We equip offshore sites for single customers. The next one has clay and stones to clear around its foundations, and needs a remotely driven tracked excavator that digs on the seabed and sucks the soil away.

1. Two machines a year, for one customer's site. Working depth 1,000 m.
2. The ship's crane takes 17 t in air. Its launch frame passes 2.9 m of width.
3. The clay is soft: no more than 40 kPa mean ground pressure under water, and at least 80 kN of track pull.
4. Reach at least 9 m from the slewing axis, and at least 3.5 m below the tracks.
5. Carry 1,500 kg under water to 6 m ahead and 4 m over the side, at no more than 75 % of tipping.
6. Rip with 50 kN along the tooth.
7. Take in soil with stones up to 180 mm and drop it behind the tracks. A stuck stone must be cleared without recovering the machine.
8. The site's other tools hang on two 65 mm cross pins, 400 mm apart. The operator must lock and release a tool from the ship, and see that it is locked.
9. The existing umbilical is 60 mm across, with optical fibres and three circuits of 3 kV three-phase, 160 kW in all. If it snags, it must come free of the machine at 40 kN.
10. A stop from the ship ends all motion, but cameras stay on.
11. Six months in sea water between overhauls. Worn parts of the soil line are changed on deck with hand tools.
12. The maker is a steel fabricator. Two machines a year pay for no patterns, dies or moulds, and its welders know ordinary structural steel.
13. Price aim: 1.2 million euros each, without the umbilical.

## Design

**Standing on soft clay**

1. I allow 15 t in air. Steel keeps about 87 % of its weight in sea water, so the ground carries 128 kN. Two belts 600 wide on a 3,000 wheelbase give 128 / (2 × 0.6 × 3.0) = 36 kPa. Belts 500 wide would give 43 kPa and fail. At a gauge of 1,950 the machine is 2,550 wide.

2. Each track has a bought 13 kN·m travel drive. At the sprocket's pitch radius of 258 mm, two of them pull 2 × 13 / 0.258 = 101 kN.

3. The drive flanges hold by friction. With 24 M16 screws at 50 kN, a friction of 0.15 and a radius of 146 mm, the spindle flange slips at 26 kN·m, against a 15 kN·m peak. The belt's side pull, about 88 kN, lowers that margin to an estimated 1.2. Twelve screws would slip at 13. The screws are class 8.8, because harder steel can crack under the anodes.

**Ten megapascals on every hollow part**

4. At 1,000 m the sea presses with 10 MPa. A sealed boom with 12 mm sides spanning 356 mm would see 10 × 356² / (2 × 12²) = 4,400 MPa. So every box section is open to the sea, through holes or at its ends, and motors, gears and valves are filled with oil held 0.5 bar above the sea by compensators.

5. The control electronics stay dry, in a 6061 aluminium tube of 200 outside and 170 bore. Its hoop stress is 2 × 10 × 100² / (100² − 85²) = 72 MPa, or 77 at the widened ends.

**Moving stones without an impeller in the soil**

6. A dredge pump would use less power, but its impeller would need passages for 180 mm stones and would wear in them. I choose a water-jet ejector, which has no impeller in the soil line. A clean-water pump gives 4,800 L/min at 7 bar through a 56 mm jet, at 0.08 / 0.00246 = 32.5 m/s.

7. The price is efficiency. The pump puts 56 kW into the water; 0.45 bar of suction at 4 m/s in a 250 bore is worth 9 kW. That suction is an estimate.

8. A ring of 210 bore in the nozzle's mouth is the narrowest place, so what enters can pass the 250 line. With the arm ahead, the outlet lies 1.4 m behind the tracks. A flap swings over it and turns the jet back through the hose. At 0.53 bar it needs 1.6 kN·m, and its actuator gives 2.5.

9. The nozzle sits 380 to one side of the arm, so the 304 mm hose runs straight past the linkage. In the arm's own plane it would meet the coupler and stick. The cost is twist in the arm when ripping.

**An arm that rips as well as reaches**

10. Boom and stick measure 4,939 and 3,520 between pins. They are S355 plate boxes. At the boom's foot and the stick's two pivots they close on to the housings, so that they carry the twist. Cast ends would need patterns.

11. I check 50 kN along the tooth with the boom's chord 15° up, the stick 13° inside plumb and the nozzle 35° below level:

| Axis | Needed, kN·m | Available, kN·m |
|---|---|---|
| Slew | 41 kN × 0.38 = 16 | 32 |
| Boom, held down | 50 × 3.70 = 185 | 396 kN × 0.40 = 158, plus about 65 from the arm's weight |
| Stick | 50 × 2.01 = 100 | 465 kN × 0.31 = 144 |
| Tool, held out | 50 × 0.345 = 17 | about 25 |

12. One boom cylinder of 150 bore lies under the boom. Two of 110 would have about the same area, but twice the valves, eyes and pins; the price aim decides for one. Its 80 mm pins see 618 kN / (2 × 4,836 mm²) = 64 MPa in shear, beside the grease bore.

13. The slewing ring, 1,200 outside, is bought with its teeth cut. Its races lie on poured resin, which takes up the unevenness of welded seats and saves machining them.

**Locking a tool that nobody can touch**

14. A hook takes the first tool pin and a wedge closes a notch behind the second. A straight locking bolt would need exact alignment and leave play. The 12° wedge draws the pin home and has 20 mm of stroke in reserve for play and wear. A 40/25 cylinder draws it with 25 kN, and a sensor reports the lock.

**One umbilical, three circuits**

15. Two 75 kW motors and a 10 kVA transformer add up to 160 kW by their ratings, but the motors' own losses come on top. At an assumed 90 % efficiency, an oil pump taking 70 kW would bring the draw to (75 + 70) / 0.9 + 10 = 171 kW. So its regulator holds it to 60 kW, which slows arm and tracks: (75 + 60) / 0.9 + 10 = 160 kW. One large motor would turn the water pump whenever oil is needed, also dry on deck. Separate motors also let the water pump run at 2,950 rpm and the oil pump at half that.

16. Four waisted screws hold the umbilical's socket. Each parts at π/4 × 4² × 800 MPa = 10 kN. Two posts lead the pull into the deck's tail beams, past the light rack.

17. A stop relay cuts the valves' supply: the spools centre and the brakes close. The ship's contactors stop both motors. Cameras and sensors are fed ahead of the relay.

18. Oil hoses and cables follow the far side of the arm and cross the arm's three pivots close to their axes, so that movement hardly pulls them.

**What the shop makes and what it buys**

- Plates: S355, laser- or flame-cut, some rolled or bent, then welded. Bosses are bored in line after welding.
- Cage and rack: sawn box section.
- Sprockets, ripper, mouth rings and throat: 450 HB wear steel.
- Pivot pins: 42CrMo4, ground, nickel-plated and chromed. Boom, stick and linkage turn in bronze bushes.
- Oil tank, hose hoops and jet: 316 stainless.
- Bought: tracks, rollers, drives, slewing ring, motors, pumps, valves, cylinders, hose, sensors and lamps.

**Putting it together and keeping it running**

1. Weld the frames, bore, paint, and press in the bushes.
2. Fit idlers, rollers, travel drives, sprockets and belts.
3. Level and bed the slewing ring, then lower the deck on to it.
4. Set in the power unit, and lower the cage over it.
5. Fit the electronics bottle and the ejector.
6. Pin on boom, stick, linkage and coupler; hook on the tool.
7. Thread the hose, fill with oil and bleed.

In service the throat and its cones draw out to the rear with the outlet flange. With the outlet and its flap they weigh about 210 kg, so a 500 kg hand chain hoist comes with the machine, to hang them from the ship's crane. A long key then reaches the screwed-in jet. Pins are greased at nipples, and most come out after one flag bolt.

**Check against the brief**

1. Depth: structure open to the sea and the bottle's tube sized; its caps and seals to be tested.
2. Mass and width: met, 15 t and 2.55 m.
3. Ground pressure and pull: met on mean pressure without payload, 36 kPa, and on drive torque, 101 kN. With the full payload the pressure is just under 40, and must be worked out again with the reinforced arm. The clay's grip is to be tested.
4. Reach: met, about 10.4 m out and 4.2 m down. With the hose on, the boom goes down only 40° from the position in decision 11, and the controller limits the stick; the hose's path is to be tested.
5. Payload: not shown; tipping with 1,500 kg at 6 m ahead and 4 m over the side must be worked out with the reinforced arm, then tested. A limiter works from the arm's angles and the boom cylinder's pressures.
6. Ripping: the drives hold it in the position worked above. Missed with the stick curled right in, which gives about 85 kN·m against 100; with the tool curled right in, where it gives about 12 against 17 and the stick needs 50 × 3.17 = 159; and with the stick 55° further out, so that the tooth points straight down, where the boom needs 50 × 6.8 = 340. The positions where all four axes hold 50 kN must be worked out, and the controller must keep ripping within them. The clay's hold on the machine is to be tested.
7. Stones and discharge: 210 mm opening, met. The soil drops behind the tracks only with the arm turned no more than about 40° to the right or 60° to the left of straight ahead; further round, this is missed. Will the buyer accept that, or must the controller stop the water pump there? Suction and back-flushing to be tested.
8. Tool lock: meets the pin sizes; to be tested. The nozzle's hose clamps must still be undone by hand on deck, so releasing this tool from the ship is missed. Will the buyer accept that, or pay for a remotely released hose coupling?
9. Supply and break-away: power not yet shown, an estimated 160 kW at full load with the oil pump held to 60 kW, and to be tested. That leaves nothing over, so the motors' draw must be measured before the regulator's setting is final. The 40 kN holds for a straight pull only; square to it the screws part at an estimated 16 kN. They are to be pull-tested together with the umbilical's cores, which must part after them at no more than 40 kN. Will 16 kN do for the buyer, with the ship's winch paying out at 10?
10. Stop: to be tested.
11. Six months: twelve anodes hold 42,000 Ah, which at 5 A is 11 months; met by estimate for corrosion, wear to be tested. Throat and cones are changed as one piece with the outlet, on the hand chain hoist, and the jet with a long key; missed for the nozzle's pipe, mouth rings and bell and for the ejector's inlet pipe, which are welded on. These must be screwed on, and the pipe under the ripper worked out anew.
12. Tooling: met; no patterns, dies or moulds, though the spun bell needs a simple turned former. The welds in 316, in wear steel and on the 42CrMo4 pins need procedures of their own.
13. Price: not costed; bought parts and shop hours must be added up before release. Plain plate, bought drives and the single boom cylinder serve it.

Known weak spots: at full stall, local stresses at the cylinder lugs' weld toes, the boom's knee and the fork's root are estimated at or above yield, so these places need crack inspection. The machine is lifted by its boom, over a manned deck and before any inspection, so all three must be reinforced until full stall stays below yield; their added weight is to be worked out, for beyond 15.1 t the machine with its full payload would press the clay with more than 40 kPa. The travel flanges rely on bare, dry faces; their screws need a torque check after the first dive. The parts of 450 HB steel are harder than the screws may be under the anodes, so they need crack inspection too, and must be changed to steel of 32 HRC at most unless they are first proved against such cracking.

None of these changes is in the model below yet. The arm, the nozzle, the inlet pipe, the hard steel, the tipping sum, the ripping range, the price and the buyer's answers hold up its release.

design.py (build123d, millimetres) builds the pieces and their assembly, and ends with product, the parts list, where each made piece names the folder of its shop programs. Its other words: bodies: what moves as one, the first standing still; joins: how the copies of a body hold; joints: a tree, each at 0 in the pose drawn; loops: pins that close a linkage; couples: gears, screws, belts and cables; cables: drawn only; order: each copy with the way it comes from, and how far; show: about six seconds of the product at work; digs: goes into the ground; yearly: how many are made in a year; spec: the ratings, loads, sizes and flows of such a product; drives: what moves each axis; tools: tool points with their payload. Part 1 of 6:

FILE: design.py
"""Sizes count from the seabed under the slewing axis; the arm points to -x, and the hose runs on the near side, -y.
The machine stands at the edge of the pit that it digs, and the bottom of that pit is the floor.
Every box section is open to the sea through flood holes, so that the depth cannot crush it."""

import math

from build123d import *


def sin(angle):
    return math.sin(math.radians(angle))


def cos(angle):
    return math.cos(math.radians(angle))


def tan(angle):
    return math.tan(math.radians(angle))


def polar(radius, angle, centre=(0, 0)):
    return (centre[0] + radius * cos(angle), centre[1] + radius * sin(angle))


def bearing_of(a, b):
    """The direction from a to b, in degrees."""
    return math.degrees(math.atan2(b[1] - a[1], b[0] - a[0]))


def bolt_circle(diameter, count, first=0, centre=(0, 0)):
    return [polar(diameter / 2, first + 360 * k / count, centre) for k in range(count)]


def grid(xs, ys):
    return [(x, y) for x in xs for y in ys]


def either(size, middle=0):
    return (middle - size, middle + size)


def elbow(a, reach_a, b, reach_b):
    """Where a link from a meets a link from b, to the right of the line from a to b."""
    span = math.dist(a, b)
    return polar(reach_a, bearing_of(a, b) - math.degrees(math.acos((reach_a**2 + span**2 - reach_b**2) / (2 * reach_a * span))), a)


# Outlines run anticlockwise through corners (x, y) and round arcs (centre x, centre y, radius); a hollow arc has a negative radius.
def straights(nodes, closed=False, inset=0):
    """The straights of an outline as (start, end, heading), moved inward by inset."""
    nodes = [(*node, 0)[:3] for node in nodes]
    runs = []
    for a, b in zip(nodes, nodes[1:] + nodes[:1] * closed):
        heading = bearing_of(a, b) - math.degrees(math.asin((b[2] - a[2]) / math.dist(a[:2], b[:2])))
        runs.append((polar(a[2] - inset, heading - 90, a), polar(b[2] - inset, heading - 90, b), heading))
    return runs


def on_straight(nodes, number, distance):
    """A frame on one straight of an outline: x runs along it, y points inward."""
    start, _, heading = straights(nodes)[number]
    return Pos(*polar(distance, heading, start)) * Rot(Z=heading)


def at(frame, *point):
    return tuple((frame * Pos(*point)).position)


# Metric threads: pitch, clearance hole, hexagon across flats, hexagon head height, socket head diameter, its key
PITCH = {3: 0.5, 5: 0.8, 6: 1, 8: 1.25, 10: 1.5, 12: 1.75, 16: 2, 18: 2.5, 20: 2.5, 24: 3}
FINE = 1.5  # the pitch of oil ports, connectors and grease nipples
CLEAR = {3: 3.4, 5: 5.5, 6: 6.6, 8: 9, 10: 11, 12: 13.5, 16: 17.5, 20: 22}
HEXAGON = {12: (18, 7.5), 16: (24, 10), 20: (30, 12.5)}
SOCKET = {3: (5.5, 2.5), 5: (8.5, 4), 6: (10, 5), 8: (13, 6), 10: (16, 8), 12: (18, 10), 16: (24, 14), 20: (30, 17)}
LEAD_IN, SLIP = 1, 0.4  # SLIP: how much larger a hole is than what is welded into it
FLOOD = 14  # flood holes

# The seabed beside the pit
PIT_DEPTH, BANK_TOP, BANK_CORNER, BANK_SLOPE = 1260, (4300, 3100), 800, 65

# Tracks
GAUGE, TRACK_WIDTH = 1950, 600
WHEEL_X, WHEEL_Z, WHEEL_R = 1500, 300, 245
BELT_T, TREAD_DEPTH, TREAD_GAP = WHEEL_Z - WHEEL_R, 10, 22
GUIDE_GAP, GUIDE_W, GUIDE_H = 50, 30, 35
BELT_LINKS, SPROCKET_TEETH, SPROCKET_T, TOOTH_H = 89, 19, 40, 27
ROLLER_R, ROLLER_SINK, HUMP_X, HUMP_Z = 75, 2, 550, 660  # the weight presses the lower rollers into the rubber
ROLLERS = [(360 * k, BELT_T + ROLLER_R - ROLLER_SINK) for k in range(-3, 4)] + [(x, HUMP_Z) for x in either(HUMP_X)]
AXLE_D, AXLE_PLAY, ROLLER_RAIL, ROLLER_RAIL_T = 72, 0.4, (2300, 65), 15
BELT = [(WHEEL_X, WHEEL_Z, WHEEL_R), (HUMP_X, HUMP_Z, ROLLER_R), (-HUMP_X, HUMP_Z, ROLLER_R), (-WHEEL_X, WHEEL_Z, WHEEL_R)]
FRAME_GAP, FRAME_T, FRAME_END, FRAME_HIGH = 260, 30, 1215, 565
FRAME_NOSE_R, FRAME_HUMP_R = WHEEL_R - GUIDE_H - 5, ROLLER_R - GUIDE_H - 2  # the frame stays inside the tips of the guide ribs, with the idler drawn back too
FRAME_LOW = WHEEL_Z - FRAME_NOSE_R
IDLER_SLOT, IDLER_BLOCK, IDLER_STROKE = 100, 90, 120  # drawn back by its stroke, the idler slackens the track by 240; the ribs need 115 to pass it and the rollers
HAND_HOLE_AT, HAND_HOLE, HAND_COVER, HAND_SCREWS = (-1110, 450), (220, 100), (300, 120), grid(either(132), [0])  # at the grease adjuster's valve
DUCT = [(585, 420), (WHEEL_X, WHEEL_Z, 190), (585, 590)]  # round each travel motor and its lines
DUCT_T, DUCT_DEPTH, DUCT_COVER_T, DUCT_PEGS = 12, 170, 8, [(680, 430), (1280, 230), (1280, 465)]
WEB_Z, WEB_T, WEB_LENGTH = 520, 20, 2300
BULKHEAD_X, BULKHEAD_LOW = (-600, 200, 1130), 215
RECOIL_BOLTS = grid(either(55), [WHEEL_Z])
SIDE_BEAM = dict(w=160, h=140, wall=8)
BEAM_END, BEAM_SPLIT, BEAM_GAP, BEAM_CAP_T = 1340, -410, 20, 6
BEAM_SCREWS = (-1200, -560, -260, 440, 1140)
DRIVE_PILOT, HUB_D, PILOT_PLAY = 250, 300, 0.2
# Both flanges of a travel drive pass its torque and the track's pull by friction: their faces and the seats of the heads stay bare, and are painted over once tight.
# Their screws are tightened crosswise to 205 N m. They are of no higher class, for under the anodes steel over 32 HRC cracks
TRAVEL_SCREW_COUNT, TRAVEL_SCREW_CLASS = 24, "8.8"
DRIVE_BOLTS, SPROCKET_BOLTS = bolt_circle(292, TRAVEL_SCREW_COUNT), bolt_circle(350, TRAVEL_SCREW_COUNT)
TRAVEL_RING, TRAVEL_SUNS = 122, (15, 26)  # pitch radii of the two planetary stages
TRAVEL_STAGE = [1 + TRAVEL_RING / sun for sun in TRAVEL_SUNS]

# Centre frame
CENTRE_X, CENTRE_Y = 560, GAUGE / 2 - FRAME_GAP / 2 - FRAME_T
CLEARANCE, CENTRE_T, CENTRE_TOP = 420, 30, 720
SHOULDER_Y, LEG_SLOPE, LEG_T, EAVES = 540, 25, 20, 20
LONG_WEB_Y = 490
PEDESTAL_D, PEDESTAL_T = 1040, 20
SEAT_Z, SEAT_T, SEAT_D, SEAT_BORE = 865, 40, 1080, 900
UNION_D, UNION_FLANGE_T, UNION_SCREWS = 160, 20, bolt_circle(205, 4, 45)
HOSE_PORT_D, HOSE_PORTS, WEB_PORTS = 90, grid(either(720), [520]), grid(either(250), [570])

# Slew ring and its drive
RING_H, RING_STEP, RACE_D, RING_D, BALL_D = 85, 10, 1060, 1200, 30
INNER_BOLTS, OUTER_BOLTS = bolt_circle(980, 36, 5), bolt_circle(1140, 36, 5)
MODULE, RING_TEETH, PINION_TEETH = 10, 90, 15
PINION_X = -MODULE * (RING_TEETH - PINION_TEETH) / 2
SLEW_PILOT, SLEW_SCREWS = 220, bolt_circle(300, 8, 22.5)
SLEW_RING_GEAR, SLEW_SUN = 122, 35
SLEW_STAGE = 1 + SLEW_RING_GEAR / SLEW_SUN
BED_T = 5  # chocking compound under and over the ring takes up what the welded seats stray
RING_Z = SEAT_Z + BED_T
DOWEL_D, DOWEL_LENGTH, DOWEL_SEAT, DOWEL_TIGHT, DOWEL_PLAY = 20, 60, 30, 0.02, 0.05  # dowels fix both races and the drive, and so the gear's centre distance
INNER_DOWELS, OUTER_DOWELS, SLEW_DOWELS = bolt_circle(980, 2, 90), bolt_circle(1140, 2, 90), bolt_circle(300, 2)
SPINDLE_SCREWS, TORQUE_DOWEL, TORQUE_GAP, TORQUE_PLAY = grid([0], either(42)), (0, 140), 6, 0.3

# Deck
DECK_Z, DECK_T, DECK_X, DECK_Y = 1020, 50, 620, 850
ACCESS_AT, ACCESS_D, ACCESS_COVER, ACCESS_SCREWS = INNER_BOLTS[6], 70, (90, 160), grid([0], either(60))  # the slew brings it over each screw of the inner race
FOOT, RAM_BASE = (-1460, 1490), (-1760, 1200)
CHEEK_Y, CHEEK_T, SPINE_Z, LID_Z, LID_T = 175, 30, 1310, 1500, 20
CHEEK = [(DECK_X, DECK_Z), (DECK_X, SPINE_Z), (-480, SPINE_Z + 100, -100), (-740, LID_Z - 20, 40), (*FOOT, 115), (*RAM_BASE, 130), (-1800, DECK_Z + 50, 50)]
NOSE_FLOOR_X, NOSE_WEB_X, NOSE_WEB_TOP, LID_X = (-1800, -570), -1540, 1370, (-1290, -720)
COVER_AT, COVER_SIZE, COVER_T = (-1340, 1170), (300, 220), 6
COVER_SCREWS = grid(either(125), either(85))
JUNCTION_AT, JUNCTION_SCREWS = (-900, 1300), grid(either(135), [0])  # on the far cheek
FLOOR_X, FLOOR_Y, FLOOR_T = (260, 1700), (-400, 700), 30
FLOOR_Z = SPINE_Z + FLOOR_T
MAST_X, MAST_BAR, MAST_LENGTH, MAST_FOOT_T, MAST_T, EYE_Z = 155, dict(w=160, h=160, wall=15), 970, 50, 30, 2480
MAST_RIB_H, TAIL_ANODES = 180, [(800, 1190), (1050, 1210)]
POST_X, POST_T, POST_Y = -760, 12, (-30, 200)
FLOODLIGHTS = [(90, 1600 + 150 * k) for k in range(3)]
MANIFOLD_AT, MANIFOLD_SIZE = (-1150, 0), (110, 320, 80)
MANIFOLD_WAYS, MANIFOLD_SCREWS = grid(either(24), [56 * (k - 1.5) for k in range(4)]), grid([0], either(140))

# Cage and rack
CAGE_BAR, RACK_BAR = dict(w=80, h=80, wall=8), dict(w=50, h=50, wall=5)
BAR, RAIL = CAGE_BAR["w"], RACK_BAR["w"]
SILL_T, SILL_W = 20, 130
SILL_Z, EAVE_Z = DECK_Z + SILL_T, 2260
CAGE_Y, MID_POST_Y = DECK_Y - BAR / 2, -370
FRONT_POST_X, POST_LEAN, REAR_POST_X, KNEE_Z, STRUT_LEAN = -535, 12, 730, 1290, 36
FRONT_BEAM_X = FRONT_POST_X + (EAVE_Z - SILL_Z) * tan(POST_LEAN)
CAGE_FRONT, CAGE_BACK = -320, REAR_POST_X + BAR / 2
SILL_BOLTS = grid((-410, -100, 200, 420), [DECK_Y - SILL_W + 22])
TOE_BOLT = (-535, -280)
RACK_Y, RACK_RAILS = DECK_Y - RAIL / 2, [(1335, 1780), (1640, 1680), (2080, 2060)]  # height and end of each rail
RACK_POST_X, BRACE_X, BRACE_SLOPE = 1250, 1500, 40
UMBILICAL_X, UMBILICAL_D, UMBILICAL_RAILS, UMBILICAL_T, UMBILICAL_Z = 1600, 60, 200, 20, RACK_RAILS[2][0] + RAIL / 2
UMBILICAL_SCREWS, EARTH_AT, EARTH_LUG_T = grid(either(130), either(140)), (0, 190), 3
# The umbilical's armour is potted in the restrictor's flange, and four waisted screws are its weak link: they part at 40 kN of straight pull, or 16 kN square to it.
# Two posts lead that into the tail beams. The ship's winch pays out at 10 kN, and the machine is lifted by its bridle
BREAK_SCREWS, BREAK_SCREW, BREAK_WAIST, BREAK_NEWTONS = grid(either(90), either(90)), (8, 35), 4, 40_000
SOCKET_PILOT, SOCKET_FLANGE_T, SOCKET_H, SOCKET_MOUTH, RESTRICTOR_H = (112, 6), 20, 120, 96, 720
ANCHORS, ANCHOR_CAP, ANCHOR_CAP_T, ANCHOR_SCREWS = grid([1650], either(235)), (90, 100), 25, grid([0], either(18))
ROOF_Z, ROOF_FRONT_LENGTH, ROOF_BEAM_Y = EAVE_Z + 2 * BAR, 740, (-CAGE_Y, -390)
PANEL_T = 8
PANEL_SCREW_Z = (1450, 2150)
COMPENSATORS = [(x + 285 * k, z) for x, z in ((-110, 2110), (-190, 1770)) for k in range(3)]
GAUGES = [(-270 + 285 * k, 1490) for k in range(3)]
COMPENSATOR_D, GAUGE_D = 190, 150
VALVE_PLATE_Y, VALVE_PLATE_Z, VALVE_PLATE_T = (-95, 345), 1950, 12
VALVE_PACKS, PACK_SCREWS = [(20, 2100), (235, 2100)], grid(either(70), either(100))

# Power unit
MOTOR_X, MOTOR_Z, MOTOR_D, MOTOR_LENGTH = 800, 1600, 380, 800
WATER_Y, OIL_Y = -150, 450
MOTOR_BOLTS = grid((120, 680), either(215))
PUMP_FLANGE_T, PUMP_BOLTS = 25, bolt_circle(330, 6)
VOLUTE_X, VOLUTE_D, IMPELLER_D, DISCHARGE_Z = 570, 310, 240, 1805  # at 2950 rpm the impeller's rim runs at 37 m/s, for 7 bar
BELLOWS_LENGTH, BELLOWS_FLANGE_T = 100, 18
TANK_AT, TANK_D, TANK_H, TANK_T, TANK_BASE, TANK_BASE_T = (20, -460), 420, 975, 4, 460, 10
TANK_LID_T, TANK_BOLTS = 15, grid(either(195), either(195))
TANK_RIM_D, TANK_RIM_T = 440, 20
HATCH_AT, TANK_MOUTH, TANK_LID_D, LID_SCREWS = (0, -65), 215, 280, bolt_circle(250, 8, 22.5)
MAIN_CAN_AT, MAIN_CAN_D, MAIN_CAN_H, MAIN_CAN_SCREWS = (440, -545), 260, 1000, grid(either(110), either(110))
TRANSFORMER_AT, TRANSFORMER_BOLTS = (-180, 470), grid(either(300), either(110))
TRANSFORMER_H, LID_CAN_AT, LID_CAN_H, LID_CAN_THREAD = 470, (-110, 40), 230, 22  # the compensator on the transformer's lid
FILTERS, FOOT_SCREWS = [(400, 130), (400, 260)], grid(either(75), [0])
NAVIGATOR_AT = (-340, -330)

# Electronics bottle
BOTTLE_AT, BOTTLE_D, BOTTLE_BORE, BOTTLE_SEAT, BOTTLE_LENGTH = (-800, -190, 1960), 200, 170, 172, 280
CAP_T, SPIGOT_LENGTH, CORD, GROOVE_D, GROOVE_W, GROOVES = 20, 30, 4, 165.6, 5, (9, 21)
RING_BORE, CAP_SCREWS, BOTTLE_PLUGS = 165, bolt_circle(186, 6), grid(either(28), (38, -52))
# Valves; lamps and sensors; fibres and stop loop; supply. Thread, hexagon and shell: no plug fits another's socket.
CONNECTORS = {"Bulkhead connector": (16, 22, 20), "Sensor connector": (20, 27, 25), "Optical connector": (24, 32, 30), "Power connector": (18, 24, 22)}
JACKING_HOLES, VENT_AT, BOTTLE_ANODE = bolt_circle(186, 3, 30), (0, 45), (0, -30)
SADDLE_X, SADDLE_T, SADDLE_W, SADDLE_DROP, SADDLE_SCREW = (-735, -635), 20, 240, 125, 95
SHELF_Z, SHELF_T = BOTTLE_AT[2] - SADDLE_DROP, 12
CHASSIS_T, CHASSIS_W, CHASSIS_LENGTH, CHASSIS_LEG = 2, 130, 210, 30
CHASSIS_SCREWS = grid(either(45), [-16])
BOARD_SIZE, BOARD_T, BOARD_X, STANDOFF_H = (170, 120), 1.6, 118, 8
SOCKETS = {"supply": (-68, -48), "valves": (-62, 49), "brakes": (-60, 36), "lamps": (-17, 49), "sensors": (15, 49), "stop loop": (12, -50), "bus": (62, -50), "multiplexer": (60, 50)}
BOARD_HOLES, MUX_SCREWS = grid((-79, 0, 79), either(54)), grid(either(55, BOARD_X), [0])

# Ejector
EJECTOR_Y, EJECTOR_Z, EJECTOR_X = -600, 2730, 1000
CASING, CASING_LENGTH, OUTLET_LENGTH = dict(d=360, wall=8), 1460, 680
SUCTION_PIPE = dict(d=270, wall=10)
INLET_RISE, INLET_SLOPE, INLET_LENGTH = 40, 12, 1020
EJECTOR_PLATE_D, EJECTOR_FLANGE_D, EJECTOR_T = 390, 430, 20
OUTLET_SCREWS = bolt_circle(400, 12, 15)
CONE_LENGTH, CONE_T, CONE_MOUTH = 350, 6, 342
# The jet leaves the head plate under the inlet and rises toward the axis: at the throat's mouth it lies 45 to 103 from it, in a bore of radius 125.
# 4800 L/min at 32 m/s give 0.53 bar of suction with the nozzle shut, and 0.45 bar with 4 m/s in the hose, which needs 0.4.
JET_LENGTH, JET_BORE, JET_NOSE, JET_DROP, JET_RISE = 120, 56, 76, 135, 10
JET_SEAT, JET_MOUTH, JET_THREAD, JET_PITCH, JET_PLAY = 50, 62, 68, 2, 0.5  # the jet screws into its holder
HOLDER_THREAD_Z, JET_THREAD_Z = (55, 80), (7, 34)
JET_NOTCH, JET_NOTCH_DEPTH, JET_NOTCHES = 8, 8, bolt_circle(70, 4, 45)
JET_EXIT = EJECTOR_T - JET_NOSE / 2 * sin(JET_RISE)
DRIVE_PIPE, PIPE_BEND, PIPE_STRAIGHT = dict(d=100, wall=8), 150, 150
JET_Z = EJECTOR_Z - JET_DROP - JET_LENGTH * sin(JET_RISE)
RISER_X, PIPE_RUN_Z = -160, 2120
JET_FLANGE_X = RISER_X + PIPE_BEND + PIPE_STRAIGHT
FLANGE_D, FLANGE_T, FLANGE_BOLTS = 220, 20, bolt_circle(180, 8, 22.5)  # EN 1092-1, DN100 PN16
GASKET_T, GASKET_GAP = 3, 2.5
PLATFORM_END, PLATFORM_W, PLATFORM_T = 2350, 500, 20
PLATFORM_Z = ROOF_Z + PLATFORM_T
PLATFORM_SCREWS = grid((-150, 130, 410, 690), ROOF_BEAM_Y)
PROP_X, CRADLE_X, CRADLE_T = (300, 780), (1480, 2180), 20
CASING_RING_D = 400
REST_DROP, REST_REACH, REST_W, REST_T, REST_BEND, REST_LIP = 200, 250, 120, 12, 45, (90, 30)  # the hose's rest, and the length and angle of its lip
FLAP_D, FLAP_T, FLAP_GAP, FLAP_REACH, FLAP_ARM_Z = 370, 12, 1, 320, 60  # the back-flush flap, open behind the outlet
ACTUATOR_D, ACTUATOR_FLANGE_D, ACTUATOR_SCREWS, FLAP_SCREWS = 160, 230, bolt_circle(200, 8, 22.5), bolt_circle(110, 8, 22.5)

# Pivots
# The pins stay as the bar is sold, quenched and tempered to 32 HRC at most, for under the anodes harder steel cracks; the welds of their flags are preheated and tempered.
# Nickel seals them against the sea, and hard chrome over it takes the wear; the two layers fill 0.13 of their play.
BIG_PIN, SMALL_PIN, PIN_PLAY, PIN_BORE_PLAY = 80, 65, 0.2, 0.1
FLAG_T, FLAG_REACH, PIN_HEAD = 12, 100, 8
BUSH_WALL, BUSH_FLANGE, BUSH_TIGHT, END_PLAY = 7.5, 4, 0.09, 1
SEAL_WALL, SEAL_W, GREASE_GROOVE, GROOVE_DEPTH = 5, 4, (23, 27.15), 1.5
BIG_BOSS_D, HEEL_BOSS_D, SMALL_BOSS_D, HOUSING_LENGTH = 130, 120, 115, 100
SENSOR_H, SENSOR_ARM, SENSOR_ARM_T, GUARD_T = 45, 200, 8, 6
SHOULDER_D, SHOULDER_LENGTH, SENSOR_SLOT = 10, 16, (16, 10.1)  # a sensor's arm floats on a shoulder screw: 4 each way along the pin, and 3 along the arm

# Boom: x and y in its plane, from the foot pin
BOOM_HALF, BOOM_T = 170, 12
TIP, KNEE = (-4770, 1280), (-950, 975)
BOOM_TOP, BOOM_LOW, SPLICE_X, FORK_X, FORK_TOP, FORK_T = 1555, 1175, -1430, -4330, 1410, 25
BOOM_BACK = [(-15, 200), (-1070, BOOM_TOP - 450, 450), (SPLICE_X, BOOM_TOP)]
BOOM_BELLY = [(SPLICE_X, BOOM_LOW), (-1280, BOOM_LOW - 700, -700), (-185, 120)]
FOOT_LANDING, FOOT_BULKHEAD = (0, 0, BIG_BOSS_D / 2 + BOOM_T), 210  # back and belly end on the foot's housings, and the slots over the spacer drain the box
BACK_PLATE, BELLY_PLATE = [FOOT_LANDING, *BOOM_BACK[1:]], [*BOOM_BELLY[:-1], FOOT_LANDING]
BOOM_ROOF = [(SPLICE_X, BOOM_TOP), (-2880, BOOM_TOP - 1000, 1000), (FORK_X, FORK_TOP)]
DOUBLER_LENGTH, LINER_LAP, LINER_T, LUG_BULKHEADS = 450, 300, 30, (85, 335)
LOBE_BLEND, LOBE_LAND = 200, 10  # the lobe's blends into the belly, and the land that its doubler leaves for the weld
KNEE_LOBE = [(-1320, BOOM_LOW - LOBE_BLEND, -LOBE_BLEND), (*KNEE, 100), (*at(on_straight(BOOM_BELLY, 1, 130), 0, -LOBE_BLEND)[:2], -LOBE_BLEND)]
KNEE_DOUBLER = [(SPLICE_X, BOOM_LOW + LOBE_LAND), *[(x, y, radius - LOBE_LAND) for x, y, radius in KNEE_LOBE[:2]], (-750, 940), (-900, 1200)]
COLLAR_LENGTH, COLLAR_T, COLLAR_RIM, COLLAR_GAP = 200, 20, 45, 1.5
BOOM_EYE_H, BOOM_EYE_T, BOOM_EYE_Z = 100, 40, 120
LUG_H, LUG_T, LUG_Y = 115, 30, 70
BOOM_LUG = on_straight(BOOM_ROOF, 1, 250) * Rot(Z=180)
SONAR_AT, BRACKET_T = (-3480, BOOM_LOW), 20
BOOM_HOOP = (-2910, 1380)
BOOM_CLAMPS = [(-470, 640, 121), (-1800, 1400, 180), (-2550, 1400, 180), (-3800, 1310, 182)]
COLLAR_CLAMP, CLAMP_PAD, CLAMP_PAD_T = (SPLICE_X, 1400, 180), (60, 170), 40  # on the far collar plate
BOOM_ANODES = grid((-2060, -2290), [1250])

# Stick: x along it from its pivot, y toward the tracks
STICK_LENGTH, STICK_LEAN, STICK_HALF, STICK_T = 3520, 13, 100, 12
HEEL, STICK_BACK, NOSE_X, NOSE_DEPTH = (-360, -225), 85, 2500, 170
STICK_FACE = [(-230, -380), (150, -170, 200), (460, -460, -200), (NOSE_X, -NOSE_DEPTH)]
NOSE_FACE = [(NOSE_X, -NOSE_DEPTH), (STICK_LENGTH - 80, -92)]
PIVOT_BEND_X, NOSE_BEND_X, LANDING_R, NOSE_DRAIN = 90, STICK_LENGTH - 160, 48, (20, 60)  # back and face bend in to end on the housings; the drain's size and place
STICK_LUG = on_straight(STICK_FACE, 2, 215) * Rot(Z=180)
HEEL_BULKHEAD, LUG_BULKHEAD = 335, 290  # along the face's first and last straight
ROCKER_PIN, ROCKER_LENGTH, LINK_LENGTH = (STICK_LENGTH - 280, 0), 450, 440
STICK_LAMP_X, STICK_HOOP = 2050, (680, -45)
STICK_CLAMPS = [(1000, -90, 0), (1700, -70, 0), (2350, -50, 0)]
STICK_ANODE = (300, -200)
NOSE_HALF, LINK_T, LINK_WEB_T, ROCKER_T = STICK_HALF + 2, 50, 20, 30
ROCKER_Y = NOSE_HALF + BUSH_FLANGE + END_PLAY

# Coupler and tool: x along the nozzle from the tool pin
TOOL_ANGLE, LINK_PIN = 42, (170, -250)
HOOK_PIN, TOOL_PIN_SPAN = (310, 300), 400
LOCK_PIN = (HOOK_PIN[0], HOOK_PIN[1] - TOOL_PIN_SPAN)
# The wedge's taper draws the pin into its notch, and with its guides' friction it locks itself. 80 bar and the spring drive it in with 11 kN; 350 bar draw it with 25 kN,
# where it needs 6 at a friction of 0.3 and 8 at 0.5. Of the stroke's 20 in reserve the play takes 6, and the rest is for wear
WEDGE_T, WEDGE_Y, WEDGE_KNEE, WEDGE_ANGLE, WEDGE_PLAY, LOCK_STROKE, LOCK_RESERVE = 40, (-128, 130), -58, 12, 0.5, 70, 20
WEDGE_X = LOCK_PIN[0] + SMALL_PIN / 2 / cos(WEDGE_ANGLE) - (WEDGE_KNEE - LOCK_PIN[1]) * tan(WEDGE_ANGLE)
TEE_Y, TEE_GAP, TEE_NECK, TEE_PLAY = (-31, -1, 19), 66, 30, 1.5  # the slot in which the rod's head floats
EAR_R, EAR_LEAD = 70, 8  # bevelled, the ears and the coupler find each other from 19 aside
GUIDE_T, GUIDE_Y, LOCK_SEAT_Y, SEAT_PLAY, LOCK_PORT, LOCK_PORT_D = 25, (-48, WEDGE_Y[1]), 235, 0.6, (190, 110), 60
GUIDE_X = (WEDGE_X - WEDGE_PLAY - GUIDE_T, WEDGE_X + WEDGE_T + WEDGE_PLAY)
EAR_Y, EAR_T, HEAD_X, HEAD_Y = ROCKER_Y + ROCKER_T + 3, 25, 440, (-130, 330)
NOZZLE_Z, NOZZLE_X, NOZZLE_COLLAR_X, NOZZLE_COLLAR_D = 380, (-30, 660), (240, HEAD_X), 320
TIE_Y, TIE_T = 70, 20
BELL_D, BELL_LENGTH, BELL_T = 420, 80, 6
MOUTH_BORE, MOUTH_T, RIPPER_TOE, TOE_WELD = 210, 40, 600, 10
RIPPER_T, RIPPER_BACK = 40, [(1020, 290), (1000, 335), (650, 295), (265, 200)]

# Hose and its hoops
HOSE_D, HOSE_WAIST, HOSE_BORE, HOSE_PITCH, HOSE_GROOVE, CUFF_LENGTH, CLAMP_RIM = 304, 278, 250, 100, 24, 270, 20
CUFF_WALL, CUFF_SQUEEZE, BEAD_D, BEAD_X = 12, 2, 6, (-60, -170)
SHELL_GAP, SHELL_LUG_T, SHELL_LUG_X, SHELL_LUG_Y = 4, 20, (-200, -90), 175
# The hose bends with the arm. While it is on, the controller keeps 350 of its 10 200 slack with no bend under R1000, by this limit to the stick's outward angle.
# Between entries the strictest neighbour holds, a dash is barred, and only tools without the hose have the whole of the three ranges
#     tool          -120   -90   -60   -30     0   +25   +50
#     boom +30 on    -94   -94   -94   -94   -94   -94   -94
#     boom +20       -94   -94   -94   -94   -94   -94   -35
#     boom +10       -65   -94   -94   -94   -94   -94   -10
#     boom   0         -   -94   -94   -94   -94   -45     -
#     boom -10         -   -60   -75   -75   -60   -25     -
#     boom -20         -   -40   -50   -50   -40    -5     -
#     boom -30         -     -   -35   -35   -25     -     -
#     boom -40         -     -   -20   -20   -10     -     -
HOSE_WAY = [(-700, -590, 3055), (-1420, -570, 3085), (-2110, -545, 3105), (-3090, -515, 3280), (-4370, -485, 3540), (-5340, -470, 3340),
            (-6020, -460, 2850), (-6420, -440, 2190), (-6510, -420, 1440), (-6340, -400, 600), (-5900, -380, -230)]
HOOP_TUBE, HOOP_LENGTH, HOOP_WIDTH, HOOP_OFFSET = dict(d=35, wall=5), 1880, 560, 470
PAD_SIZE, PAD_T, PAD_SCREWS = (260, 140), 25, grid(either(100), either(45))
UNIT_SCREWS, UNIT_FOOT_T = grid([0], either(62)), 8  # feet of lamps, cameras and sonar

BOOM_RANGE, STICK_RANGE, TOOL_RANGE = (-60, 50), (-94, 26), (-120, 50)

# Cylinders: bore, rod, barrel, pins and widths of both eyes, how many eyes have a grease nipple, start and end of the barrel, closed length, stroke
# The boom's has cross tubes that fill both forks, so that its pins work in shear.
BOOM_RAM = dict(bore=150, rod=90, barrel=175, pins=(BIG_PIN, BIG_PIN), eyes=(2 * (CHEEK_Y - END_PLAY), 2 * (BOOM_HALF - CHEEK_T - END_PLAY)), nipples=0,
                start=75, end=925, closed=1016, stroke=690, transducers=True)
STICK_RAM = dict(bore=130, rod=70, barrel=150, pins=(BIG_PIN, BIG_PIN), eyes=(138, 138), nipples=2, start=105, end=1120, closed=1205, stroke=740)
TOOL_RAM = dict(bore=100, rod=75, barrel=130, pins=(BIG_PIN, SMALL_PIN), eyes=(138, 102), nipples=2, start=60, end=2110, closed=2200, stroke=760)  # right out, it buckles at 3.7 times its relief load
GLAND, PISTON = 70, 60
OIL_BAR, RELIEF_BAR = 350, 380

# Frames. A link's x and y lie in the plane of the arm, and its z points to the near side.
WORLD, SIDE, ACROSS = Location(), Location(Plane.XZ), Location(Plane.YZ)
FLIP, SITE = Rot(180, 0, 0), Pos(0, 0, PIT_DEPTH)
BOOM = SIDE * Pos(*FOOT)
STICK = BOOM * Pos(*TIP) * Rot(Z=STICK_LEAN - 90)
COUPLER = STICK * Pos(STICK_LENGTH, 0) * Rot(Z=TOOL_ANGLE)
TRACKS = [SIDE * Pos(0, 0, z) for z in (GAUGE / 2, -GAUGE / 2)]
DRIVES = [track * Pos(WHEEL_X, WHEEL_Z) * turn for track, turn in zip(TRACKS, (WORLD, Rot(0, 180, 0)))]
SLEW_DRIVE = Pos(PINION_X, 0, DECK_Z)
TO_REAR = Rot(0, 90, 0)
MOTORS = [Pos(MOTOR_X, y, MOTOR_Z) for y in (WATER_Y, OIL_Y)]
EJECTOR = ACROSS * Pos(EJECTOR_Y, EJECTOR_Z, EJECTOR_X)
JET = EJECTOR * Pos(0, -JET_DROP, JET_EXIT) * Rot(-JET_RISE, 0, 0) * Pos(0, 0, -JET_LENGTH)
INLET = SIDE * Pos(EJECTOR_X, EJECTOR_Z + INLET_RISE, -EJECTOR_Y) * Rot(Z=180 - INLET_SLOPE)
NOZZLE = COUPLER * Pos(0, 0, NOZZLE_Z)
BOTTLE = ACROSS * Pos(BOTTLE_AT[1], BOTTLE_AT[2], BOTTLE_AT[0])
FRONT_FACE = Location(Plane(origin=(FRONT_POST_X, 0, SILL_Z), x_dir=(0, 1, 0), z_dir=(cos(POST_LEAN), 0, -sin(POST_LEAN))))
SIDE_PANEL = SIDE * Pos(0, 0, CAGE_Y - BAR / 2)


def toward(frame, a, b):
    """A frame at a whose x points to b."""
    return frame * Pos(*a[:2]) * Rot(Z=bearing_of(a, b))


LINK_END = at(Pos(STICK_LENGTH, 0) * Rot(Z=TOOL_ANGLE), *LINK_PIN)[:2]
ROD_PIN = elbow(ROCKER_PIN, ROCKER_LENGTH, LINK_END, LINK_LENGTH)
ROCKER, LINK = toward(STICK, ROCKER_PIN, ROD_PIN), toward(STICK, ROD_PIN, LINK_END)
RAM_ENDS = {"boom": (SIDE, RAM_BASE, at(Pos(*FOOT), *KNEE)),
            "stick": (BOOM, at(BOOM_LUG, 0, LUG_H), at(Pos(*TIP) * Rot(Z=STICK_LEAN - 90), *HEEL)),
            "tool": (STICK, at(STICK_LUG, 0, LUG_H), ROD_PIN)}
BARREL = {name: toward(*ends) for name, ends in RAM_ENDS.items()}
RAM_LENGTH = {name: math.dist(a[:2], b[:2]) for name, (_, a, b) in RAM_ENDS.items()}

# Each pin as a frame whose x points to the screw of its flag, and half the width of the fork that holds it
FOOT_FLAG, BASE_FLAG, KNEE_FLAG, HEEL_FLAG, LUG_FLAG = -45, 0, -10, -10, -25
LINK_FLAG = bearing_of((0, 0), LINK_PIN)
CHEEK_HALF, ROCKER_HALF = CHEEK_Y + CHEEK_T, ROCKER_Y + ROCKER_T
CHEEK_PINS = [BOOM * Rot(Z=FOOT_FLAG), SIDE * Pos(*RAM_BASE) * Rot(Z=BASE_FLAG)]
BOOM_PINS = [BOOM * Pos(*KNEE) * Rot(Z=KNEE_FLAG), BOOM * Pos(*TIP)]
RAM_PINS = [BOOM * BOOM_LUG * Pos(0, LUG_H) * Rot(Z=LUG_FLAG), STICK * Pos(*HEEL) * Rot(Z=HEEL_FLAG),
            STICK * STICK_LUG * Pos(0, LUG_H) * Rot(Z=LUG_FLAG) * FLIP]  # the last goes in from the far side, clear of the hoop
LINK_PINS = [ROCKER, ROCKER * Pos(ROCKER_LENGTH, 0) * Rot(Z=180), COUPLER * Rot(Z=LINK_FLAG), COUPLER * Pos(*LINK_PIN) * Rot(Z=LINK_FLAG + 180)]
BIG_FORKS = [(pin, CHEEK_HALF) for pin in CHEEK_PINS] + [(pin, BOOM_HALF) for pin in BOOM_PINS]
RAM_FORKS, SMALL_FORKS = [(pin, STICK_HALF) for pin in RAM_PINS], [(pin, ROCKER_HALF) for pin in LINK_PINS]

# Angle sensors on the far ends of three pins: the pin, its fork, the arm's frame and the side that carries its peg
SENSORS = [(CHEEK_PINS[0], CHEEK_HALF, BOOM * Rot(Z=120), BOOM_HALF), (LINK_PINS[0], ROCKER_HALF, STICK * Pos(*ROCKER_PIN) * Rot(Z=163), STICK_HALF),
           (BOOM_PINS[1], BOOM_HALF, STICK * Rot(Z=-90), STICK_HALF)]
PEG_LENGTH = [fork + SENSOR_H - (SHOULDER_LENGTH - SENSOR_ARM_T) / 2 - side for _, fork, _, side in SENSORS]


# ---------------------------------------------------------------- Sketches and features that many pieces share
STANDING = (Align.CENTER, Align.CENTER, Align.MIN)


def edges_of(nodes, closed=False, inset=0):
    runs, edges = straights(nodes, closed, inset), []
    for k, (start, end, heading) in enumerate(runs):
        edges.append(Edge.make_line(start, end))
        following = runs[(k + 1) % len(runs)][0]
        if (closed or k + 1 < len(runs)) and math.dist(end, following) > 0.001:
            edges.append(Edge.make_tangent_arc(end, polar(1, heading), following))
    return edges


def outline(nodes, inset=0, mode=Mode.ADD):
    """Adds the face inside an outline to the open sketch."""
    add(Face(Wire(edges_of(nodes, True, inset))), mode=mode)


def strip(nodes, thickness):
    """Adds the edge view of a bent plate whose outer face follows the nodes."""
    outer, inner = edges_of(nodes), edges_of(nodes, inset=thickness)
    ends = [Edge.make_line(outer[0] @ 0, inner[0] @ 0), Edge.make_line(outer[-1] @ 1, inner[-1] @ 1)]
    add(Face(Wire(outer + inner + ends)))


def between(xs, ys, mode=Mode.ADD):
    """A rectangle from one x and y to another."""
    with Locations((sum(xs) / 2, sum(ys) / 2)):
        Rectangle(abs(xs[1] - xs[0]), abs(ys[1] - ys[0]), mode=mode)


def holes(diameter, places, origin=(0, 0)):
    """Round holes in the open sketch."""
    with Locations(*[(origin[0] + place[0], origin[1] + place[1]) for place in places]):
        Circle(diameter / 2, mode=Mode.SUBTRACT)


def turned(section, mode=Mode.ADD):
    """Revolves the corners (radius, z) about z."""
    revolve(Plane.XZ * Face(Wire.make_polygon(section)), Axis.Z, mode=mode)


def rounds(diameter, z0, z1, places=((0, 0),), frame=WORLD, mode=Mode.ADD):
    """Cylinders along the frame's z."""
    with Locations(*[frame * Pos(x, y, z0) for x, y in places]):
        Cylinder(diameter / 2, z1 - z0, align=STANDING, mode=mode)


def bores(diameter, z0, z1, places=((0, 0),), frame=WORLD):
    rounds(diameter, z0, z1, places, frame, Mode.SUBTRACT)


def block(xs, ys, zs, mode=Mode.ADD):
    with Locations((sum(xs) / 2, sum(ys) / 2, sum(zs) / 2)):
        Box(xs[1] - xs[0], ys[1] - ys[0], zs[1] - zs[0], mode=mode)


def blind_threads(size, depth, places, frame=WORLD, pitch=None, bottom=None):
    """Tapped holes that go down from the frame's plane; the core goes three pitches deeper at least and ends in the drill's point."""
    pitch = pitch or PITCH[size]
    core, bottom = (size - pitch) / 2, bottom or depth + 3 * pitch
    section = [(0, 0), (size / 2, 0), (size / 2, -depth), (core, -depth), (core, -bottom), (0, -bottom - core * tan(31))]
    hole = Solid.revolve(Plane.XZ * Face(Wire.make_polygon(section)), 360, Axis.Z)
    with Locations(*[frame * Pos(x, y) for x, y in places]):
        add(hole, mode=Mode.SUBTRACT)


def ring_section(outside, bore, length):
    """A plain ring with a lead-in on all four edges."""
    big, small, c = outside / 2, bore / 2, LEAD_IN
    return [(small + c, 0), (big - c, 0), (big, c), (big, length - c), (big - c, length), (small + c, length), (small, length - c), (small, c)]


def gear_outline(teeth, root, tip, thinning, mode=Mode.ADD):
    """Involute teeth of 20 degrees; one of them points along x."""
    base = MODULE * teeth / 2 * cos(20)

    def half_tooth(radius):
        pressure = math.acos(min(base / radius, 1))
        return math.degrees((math.pi / 2 - thinning / MODULE) / teeth + tan(20) - math.radians(20) - math.tan(pressure) + pressure)

    low, edges = max(base, root), []
    for middle in (360 * k / teeth for k in range(teeth)):
        up, down = ([polar(r, middle + way * half_tooth(r)) for r in (root, low, (low + tip) / 2, tip)] for way in (-1, 1))
        for flank in (up, down):
            edges += [Edge.make_three_point_arc(*flank[1:])] + ([Edge.make_line(*flank[:2])] if low > root else [])
        edges += [Edge.make_line(up[3], down[3]), Edge.make_line(down[0], polar(root, middle + 360 / teeth - half_tooth(root)))]
    add(Face(Wire(edges)), mode=mode)


def sawn(section, length, mitres=(0, 0)):
    """A length of box section or pipe along x. A mitre moves the cut by its tangent times y."""
    with BuildSketch(Plane.YZ.offset(-300)) as profile:
        if "d" in section:
            Circle(section["d"] / 2)
            Circle(section["d"] / 2 - section["wall"], mode=Mode.SUBTRACT)
        else:
            wall = section["wall"]
            RectangleRounded(section["w"], section["h"], 1.5 * wall)
            RectangleRounded(section["w"] - 2 * wall, section["h"] - 2 * wall, 0.5 * wall, mode=Mode.SUBTRACT)
    extrude(profile.sketch, amount=length + 600)
    for x, mitre, keep in ((0, mitres[0], Keep.TOP), (length, mitres[1], Keep.BOTTOM)):
        split(bisect_by=Plane(origin=(x, 0, 0), z_dir=(1, -tan(mitre), 0)), keep=keep)


def wall_holes(diameter, xs, face):
    """Holes through one wall of a box section: that on the side "+y", "-y", "+z" or "-z"."""
    frame = {"+y": Rot(-90, 0, 0), "-y": Rot(90, 0, 0), "+z": WORLD, "-z": FLIP}[face]
    bores(diameter, 0, 200, grid(xs, [0]), frame)


# ---------------------------------------------------------------- Undercarriage
def make_seabed():
    """The ground that the machine works on, as far as it stands on it"""
    with BuildPart() as bank:
        with BuildSketch():
            RectangleRounded(*BANK_TOP, BANK_CORNER)
        extrude(amount=-PIT_DEPTH, taper=BANK_SLOPE - 90)
    return bank.part


def make_track_plate():
    """One side of a track frame; the idler slides in its slot."""
    with BuildPart() as plate:
        with BuildSketch():
            outline([(FRAME_END, FRAME_LOW), (FRAME_END, FRAME_HIGH), (HUMP_X, HUMP_Z, FRAME_HUMP_R), (-HUMP_X, HUMP_Z, FRAME_HUMP_R), (IDLER_STROKE - WHEEL_X, WHEEL_Z, FRAME_NOSE_R)])
            between((-WHEEL_X - 300, IDLER_BLOCK + IDLER_STROKE - WHEEL_X), either(IDLER_SLOT / 2, WHEEL_Z), Mode.SUBTRACT)
            with Locations(HAND_HOLE_AT):
                SlotOverall(*HAND_HOLE, mode=Mode.SUBTRACT)
            holes(10, HAND_SCREWS, HAND_HOLE_AT)
            holes(CLEAR[20], ROLLERS)
            holes(16, grid(BEAM_SCREWS, [WHEEL_Z]))
        extrude(amount=FRAME_T)
    return plate.part

def make_roller_rail():
    """Lines a track plate. The ends of the lower rollers' axles bear up into its seats, with 34 MPa when one roller a side carries the machine; their bolts only keep them there."""
    with BuildPart() as rail:
        with BuildSketch():
            between(either(ROLLER_RAIL[0] / 2), (0, ROLLER_RAIL[1]))
            holes(AXLE_D + AXLE_PLAY, [(x, -AXLE_PLAY / 2) for x, z in ROLLERS if z < WHEEL_Z])
        extrude(amount=ROLLER_RAIL_T)
    return rail.part


def make_adjuster_cover():
    with BuildPart() as cover:
        with BuildSketch():
            RectangleRounded(*HAND_COVER, 30)
            holes(CLEAR[10], HAND_SCREWS)
        extrude(amount=COVER_T)
    return cover.part


def make_track_web():
    with BuildPart() as web:
        with BuildSketch():
            Rectangle(WEB_LENGTH, FRAME_GAP)
            holes(60, grid((-900, 0, 900), [0]))  # mud drains
        extrude(amount=WEB_T)
    return web.part


def make_track_bulkhead():
    """The front one takes the thrust of the recoil spring."""
    with BuildPart() as bulkhead:
        with BuildSketch():
            between(either(FRAME_GAP / 2), (BULKHEAD_LOW, WEB_Z))
            holes(CLEAR[16], RECOIL_BOLTS)
        extrude(amount=WEB_T)
    return bulkhead.part


def make_motor_plate():
    with BuildPart() as plate:
        with BuildSketch():
            outline([(FRAME_END - WHEEL_X, FRAME_LOW - WHEEL_Z), (0, 0, 200), (FRAME_END - WHEEL_X, FRAME_HIGH - WHEEL_Z)])
            holes(DRIVE_PILOT + PILOT_PLAY, [(0, 0)])
            holes(CLEAR[16], DRIVE_BOLTS)
        extrude(amount=FRAME_T)
    return plate.part


def make_motor_duct():
    """Stands on edge across the seam of track plate and motor plate, which it stiffens to a channel; the motor's lines run inside."""
    with BuildPart() as duct:
        with BuildSketch():
            strip(DUCT, DUCT_T)
        extrude(amount=DUCT_DEPTH)
    return duct.part


def make_duct_peg():
    with BuildPart() as part:
        peg(DUCT_DEPTH, 12, 22)
    return part.part


def make_duct_cover():
    with BuildPart() as cover:
        with BuildSketch():
            outline(DUCT)
            holes(CLEAR[12], DUCT_PEGS)
        extrude(amount=DUCT_COVER_T)
    return cover.part


def make_belly_plate():
    with BuildPart() as plate:
        with BuildSketch():
            Rectangle(2 * CENTRE_X, 2 * CENTRE_Y)
            holes(420, [(0, 0)])  # manhole under the rotary union
            holes(60, grid([0], either(680)))
        extrude(amount=CENTRE_T)
    return plate.part


LEG_END_Z = CENTRE_TOP - CENTRE_T - (CENTRE_Y - SHOULDER_Y) * tan(LEG_SLOPE)
CROSS_ANODES = grid(either(110) + either(330), [570])


def cross_web_outline():
    low, high = CLEARANCE + CENTRE_T, CENTRE_TOP - CENTRE_T
    outline([(-CENTRE_Y, low), (CENTRE_Y, low), (CENTRE_Y, LEG_END_Z), (SHOULDER_Y, high), (-SHOULDER_Y, high), (-CENTRE_Y, LEG_END_Z)])


def make_front_web():
    with BuildPart() as web:
        with BuildSketch():
            cross_web_outline()
        extrude(amount=CENTRE_T)
    return web.part


def make_rear_web():
    """The hoses of the travel motors leave through its two ports."""
    with BuildPart() as web:
        with BuildSketch():
            cross_web_outline()
            holes(HOSE_PORT_D, HOSE_PORTS)
            holes(12, CROSS_ANODES)
        extrude(amount=CENTRE_T)
    return web.part


def make_long_web():
    with BuildPart() as web:
        with BuildSketch():
            between(either(CENTRE_X - CENTRE_T), (CLEARANCE + CENTRE_T, CENTRE_TOP - CENTRE_T))
            holes(HOSE_PORT_D, WEB_PORTS)
        extrude(amount=CENTRE_T)
    return web.part


def make_centre_top():
    with BuildPart() as plate:
        with BuildSketch():
            Rectangle(2 * (CENTRE_X + EAVES), 2 * SHOULDER_Y)
            holes(UNION_D + 4, [(0, 0)])
            holes(12, UNION_SCREWS)
            holes(60, grid(either(330), [0]))
        extrude(amount=CENTRE_T)
    return plate.part


def make_leg_plate():
    """Slopes from the centre frame's top down to a track frame."""
    with BuildPart() as plate:
        with BuildSketch():
            between(either(CENTRE_X + EAVES), (0, (CENTRE_Y - SHOULDER_Y - LEG_T * sin(LEG_SLOPE)) / cos(LEG_SLOPE)))
        extrude(amount=LEG_T)
    return plate.part


PEDESTAL_H = SEAT_Z - SEAT_T - CENTRE_TOP


def make_pedestal_half():
    with BuildPart() as half:
        with BuildSketch():
            Circle(PEDESTAL_D / 2)
            Circle(PEDESTAL_D / 2 - PEDESTAL_T, mode=Mode.SUBTRACT)
            between(either(PEDESTAL_D), (-PEDESTAL_D, 0), Mode.SUBTRACT)
        extrude(amount=PEDESTAL_H)
    return half.part


def make_ring_seat():
    with BuildPart() as seat:
        with BuildSketch():
            Circle(SEAT_D / 2)
            holes(SEAT_BORE, [(0, 0)])
            holes(16, INNER_BOLTS)
            holes(DOWEL_D - DOWEL_TIGHT, INNER_DOWELS)
        extrude(amount=SEAT_T)
    return seat.part


def make_ring_bed(outside, bore, bolts, dowels):
    """Poured round sleeved bolts once the ring is levelled."""
    with BuildPart() as bed:
        with BuildSketch():
            Circle(outside / 2)
            holes(bore, [(0, 0)])
            holes(CLEAR[16], bolts)
            holes(DOWEL_D + DOWEL_PLAY, dowels)
        extrude(amount=BED_T)
    return bed.part


def make_dowel():
    with BuildPart() as dowel:
        rounds(DOWEL_D, 0, DOWEL_LENGTH)
        chamfer(dowel.edges().filter_by(GeomType.CIRCLE), 2)
    return dowel.part


SIDE_BEAMS = {"front": (-BEAM_END + BEAM_CAP_T, BEAM_SPLIT - BEAM_GAP / 2 - BEAM_CAP_T), "rear": (BEAM_SPLIT + BEAM_GAP / 2 + BEAM_CAP_T, BEAM_END - BEAM_CAP_T)}


def side_beam(start, end):
    """Its screws clamp the inner wall; the key goes through the outer one."""
    screws = [x - start for x in BEAM_SCREWS if start < x < end]
    sawn(SIDE_BEAM, end - start)
    wall_holes(CLEAR[16], screws, "-z")
    wall_holes(25, screws, "+z")


def make_front_side_beam():
    with BuildPart() as beam:
        side_beam(*SIDE_BEAMS["front"])
    return beam.part


def make_rear_side_beam():
    with BuildPart() as beam:
        side_beam(*SIDE_BEAMS["rear"])
    return beam.part


def make_beam_cap():
    with BuildPart() as cap:
        with BuildSketch():
            RectangleRounded(SIDE_BEAM["h"] - 4, SIDE_BEAM["w"] - 4, 10)
        extrude(amount=BEAM_CAP_T)
    return cap.part


def make_sprocket():
    with BuildPart() as sprocket:
        with BuildSketch():
            Circle(WHEEL_R)
            with PolarLocations(0, SPROCKET_TEETH, -90):
                outline([(WHEEL_R - 5, -21), (WHEEL_R + TOOTH_H - 11, 0, 11), (WHEEL_R - 5, 21)])
            holes(HUB_D + PILOT_PLAY, [(0, 0)])
            holes(CLEAR[16], SPROCKET_BOLTS)
        extrude(amount=SPROCKET_T)
    return sprocket.part


def make_track():
    """Endless rubber track: steel cores between the pockets that the sprocket drives, and two guide ribs."""
    pitch_line = Wire(edges_of([BELT[-1], *BELT[:-1]], True, -TOOTH_H / 2))
    first = 2 * WHEEL_X / pitch_line.length

    def links(phase):
        spots = [(first + (k + phase) / BELT_LINKS) % 1 for k in range(BELT_LINKS)]
        return [Pos(pitch_line @ u) * Rot(Z=bearing_of((0, 0), tuple(pitch_line % u))) for u in spots]

    with BuildPart() as track:
        with BuildSketch():
            outline(BELT, -BELT_T)
            outline(BELT, mode=Mode.SUBTRACT)
            with Locations(*[link * Pos(0, TOOTH_H / 2 - BELT_T) for link in links(0.5)]):
                Rectangle(TREAD_GAP, 2 * TREAD_DEPTH, mode=Mode.SUBTRACT)
        extrude(amount=TRACK_WIDTH / 2, both=True)
        with BuildSketch(*[Plane.XY.offset(z) for z in (GUIDE_GAP / 2, -GUIDE_GAP / 2 - GUIDE_W)]):
            outline(BELT, -5)
            outline(BELT, GUIDE_H, Mode.SUBTRACT)
        extrude(amount=GUIDE_W)
        pocket = SPROCKET_T / 2 + 3
        with Locations(*[link for link in links(0) if link.position.X < WHEEL_X - 150]):
            Box(50, TOOTH_H + 4, 2 * pocket, mode=Mode.SUBTRACT)
        bores(2 * (WHEEL_R + TOOTH_H), -pocket, pocket, [(WHEEL_X, WHEEL_Z)])
    return track.part


def make_roller_axle():
    half, end = FRAME_GAP / 2, AXLE_D / 2
    with BuildPart() as axle:
        turned([(0, -half), (end, -half), (end, -113), (24, -113), (24, 113), (end, 113), (end, half), (0, half)])
        bores(20, half - 35, half)
        bores(20, -half, 35 - half)
    return axle.part


def make_roller_shell():
    with BuildPart() as shell:
        turned([(24.05, -112.5), (ROLLER_R, -112.5), (ROLLER_R, -60), (37, -60), (37, 60), (ROLLER_R, 60), (ROLLER_R, 112.5), (24.05, 112.5)])
    return shell.part


def make_idler_wheel():
    rim = GUIDE_GAP / 2 - 3
    with BuildPart() as wheel:
        half = [(35.05, 72), (70, 72), (80, 12), (200, 12), (210, rim), (WHEEL_R, rim)]
        turned(half + [(r, -z) for r, z in reversed(half)])
    return wheel.part


YOKE_END, RECOIL_END = 310, BULKHEAD_X[0] + WHEEL_X


def make_idler_yoke():
    """Axle, slide blocks and fork."""
    with BuildPart() as yoke:
        block((-IDLER_BLOCK, YOKE_END), either(65), either(FRAME_GAP / 2 - 2))
        block(either(IDLER_BLOCK), either(IDLER_SLOT / 2 - 1.5), either(FRAME_GAP / 2 + FRAME_T))
        block((-100, WHEEL_R + 15), either(70), either(72.5), Mode.SUBTRACT)
        rounds(70, -73, 73)
    return yoke.part


def make_grease_adjuster():
    """The cylinder that sets the track's tension, with the spring's two seats and the grease valve."""
    with BuildPart() as adjuster:
        rounds(160, YOKE_END, YOKE_END + 25, frame=TO_REAR)
        rounds(22, 70, 160, [(YOKE_END + 12, 0)], Rot(-90, 0, 0))
        rounds(84, YOKE_END, RECOIL_END - 200, frame=TO_REAR)
        rounds(50, YOKE_END, RECOIL_END, frame=TO_REAR)
        rounds(160, RECOIL_END - 40, RECOIL_END, frame=TO_REAR)
        bores(16, RECOIL_END - 32, RECOIL_END, grid(either(55), [0]), TO_REAR)
    return adjuster.part


def make_recoil_spring():
    with BuildPart() as spring:
        rounds(160, YOKE_END + 25, RECOIL_END - 40, frame=TO_REAR)
        bores(96, YOKE_END, RECOIL_END, frame=TO_REAR)
    return spring.part


# The travel drive and the slew drive are bought
def planet_places(ring, sun):
    return bolt_circle(ring + sun, 3, 90)


def piston_group(frame):
    """Cylinder block, brake discs and nine pistons, which stand out toward the frame's z."""
    rounds(124, 15, 110, frame=frame)
    for z in (50, 62, 74):
        rounds(156, z, z + 4, frame=frame)
    rounds(20, 110, 140, bolt_circle(84, 9), frame)


def make_travel_spindle():
    """Motor housing, mounting flange, bearing seats and the pins of the second stage."""
    flange = -FRAME_GAP / 2
    with BuildPart() as spindle:
        turned([(80, -250), (DRIVE_PILOT / 2, -250), (DRIVE_PILOT / 2, flange), (165, flange), (165, flange + 30), (95, flange + 30), (95, 60), (20.05, 60), (20.05, -45), (80, -45)])
        rounds(40, 60, 124, planet_places(TRAVEL_RING, TRAVEL_SUNS[1]))
        bores(16, flange, flange + 30, DRIVE_BOLTS)
    return spindle.part


def end_block():
    rounds(200, -20, 0)
    block(either(80), either(70), (-60, -20))
    bores(40.1, -30, 0)


MOTOR_PORTS = grid([0], either(35))


def make_travel_end_block():
    """With the counterbalance valve, two ports to the front and two to the rear."""
    with BuildPart() as end:
        end_block()
        for way in (1, -1):
            rounds(36, 80, 100, [(way * 40, y) for _, y in MOTOR_PORTS], Rot(0, way * 90, 0))
    return end.part


def make_valve_plate():
    with BuildPart() as plate:
        with BuildSketch():
            Circle(62)
            holes(44, [(0, 0)])
            for start in (20, 200):
                SlotArc(Edge.make_circle(42, start_angle=start, end_angle=start + 140), 12, mode=Mode.SUBTRACT)
        extrude(amount=14.8)
    return plate.part


def make_swash_plate():
    with BuildPart() as swash:
        rounds(150, -70, 0)
        split(bisect_by=Plane(origin=(0, 0, -42), z_dir=(sin(15), 0, cos(15))))
        bores(48, -70, 0)
    return swash.part


def make_travel_rotor():
    """Motor shaft with its piston group and the first sun."""
    with BuildPart() as rotor:
        rounds(40, -275, 55)
        rounds(2 * TRAVEL_SUNS[0], 55, 182)
        piston_group(Pos(0, 0, -250))
    return rotor.part


def make_travel_carrier():
    """Carrier of the first stage, with the second sun."""
    with BuildPart() as carrier:
        rounds(2 * TRAVEL_SUNS[1], 60.2, 128)
        rounds(210, 128, 142)
        rounds(40, 142, 187.8, planet_places(TRAVEL_RING, TRAVEL_SUNS[0]))
        bores(2 * TRAVEL_SUNS[0] + 0.2, 60, 142)
    return carrier.part


def make_planet(ring, sun, width):
    """At its pitch circle."""
    with BuildPart() as planet:
        rounds(ring - sun - 0.6, 0, width)
        bores(40.1, 0, width)
    return planet.part


def make_travel_hub():
    """Ring gear and sprocket flange."""
    seat = -SPROCKET_T / 2
    with BuildPart() as hub:
        turned([(125.05, -98), (135, -98), (HUB_D / 2, -80), (HUB_D / 2, seat - 25), (195, seat - 25), (195, seat), (HUB_D / 2, seat), (HUB_D / 2, 188), (TRAVEL_RING, 188),
                (TRAVEL_RING, 55), (125.05, 55), (125.05, 19.9), (115, 19.9), (115, -29.9), (125.05, -29.9)])
        bores(16, seat - 25, seat, SPROCKET_BOLTS)
    return hub.part


def make_travel_cover():
    """With its ring of screws and two oil plugs."""
    with BuildPart() as cover:
        turned([(0, 188), (HUB_D / 2, 188), (HUB_D / 2, 200), (120, 200), (110, 215), (0, 215)])
        rounds(16, 200, 210, bolt_circle(272, 12))
        rounds(28, 215, 220, [(0, 0), (0, -80)])
    return cover.part


def make_hub_bearing():
    """Angular-contact ball bearing, 190 x 250 x 30."""
    with BuildPart() as bearing:
        turned([(95, 0), (104, 0), (104, 8), (116, 8), (116, 0), (125, 0), (125, 30), (116, 30), (116, 22), (104, 22), (104, 30), (95, 30)])
    return bearing.part


def make_face_seal():
    """Two lapped rings in their rubber toroids."""
    with BuildPart() as seal:
        turned([(95, 0), (112, 0), (112, 12), (124.9, 15), (124.9, 19), (112, 22), (112, 34), (95, 34)])
    return seal.part


def ball_race(z):
    """The four-point raceway."""
    reach = BALL_D / 2 / cos(45) + 0.05
    turned([polar(reach, angle, (RACE_D / 2, z)) for angle in (0, 90, 180, 270)], Mode.SUBTRACT)


RACE_Z = (RING_H + RING_STEP) / 2


def make_slew_inner_race():
    with BuildPart() as race:
        with BuildSketch():
            Circle(RACE_D / 2 - 0.1)
            gear_outline(RING_TEETH, MODULE * (RING_TEETH / 2 - 0.7), MODULE * (RING_TEETH / 2 + 1.25), -0.4, Mode.SUBTRACT)
            holes(CLEAR[16], INNER_BOLTS)
        extrude(amount=RING_H)
        bores(26, RING_H - 20, RING_H, INNER_BOLTS)
        bores(DOWEL_D + DOWEL_PLAY, 0, DOWEL_SEAT, INNER_DOWELS)
        ball_race(RACE_Z)
    return race.part


def make_slew_outer_race():
    with BuildPart() as race:
        with BuildSketch(Plane.XY.offset(RING_STEP)):
            Circle(RING_D / 2)
            holes(RACE_D + 0.2, [(0, 0)])
            holes(CLEAR[16], OUTER_BOLTS)
        extrude(amount=RING_H)
        bores(DOWEL_D + DOWEL_PLAY, RING_STEP + RING_H - DOWEL_SEAT, RING_STEP + RING_H, OUTER_DOWELS)
        ball_race(RACE_Z)
    return race.part


def make_slew_balls():
    with BuildPart() as balls:
        turned([polar(BALL_D / 2 / cos(22.5), 22.5 + 45 * k, (RACE_D / 2, RACE_Z)) for k in range(8)])
    return balls.part
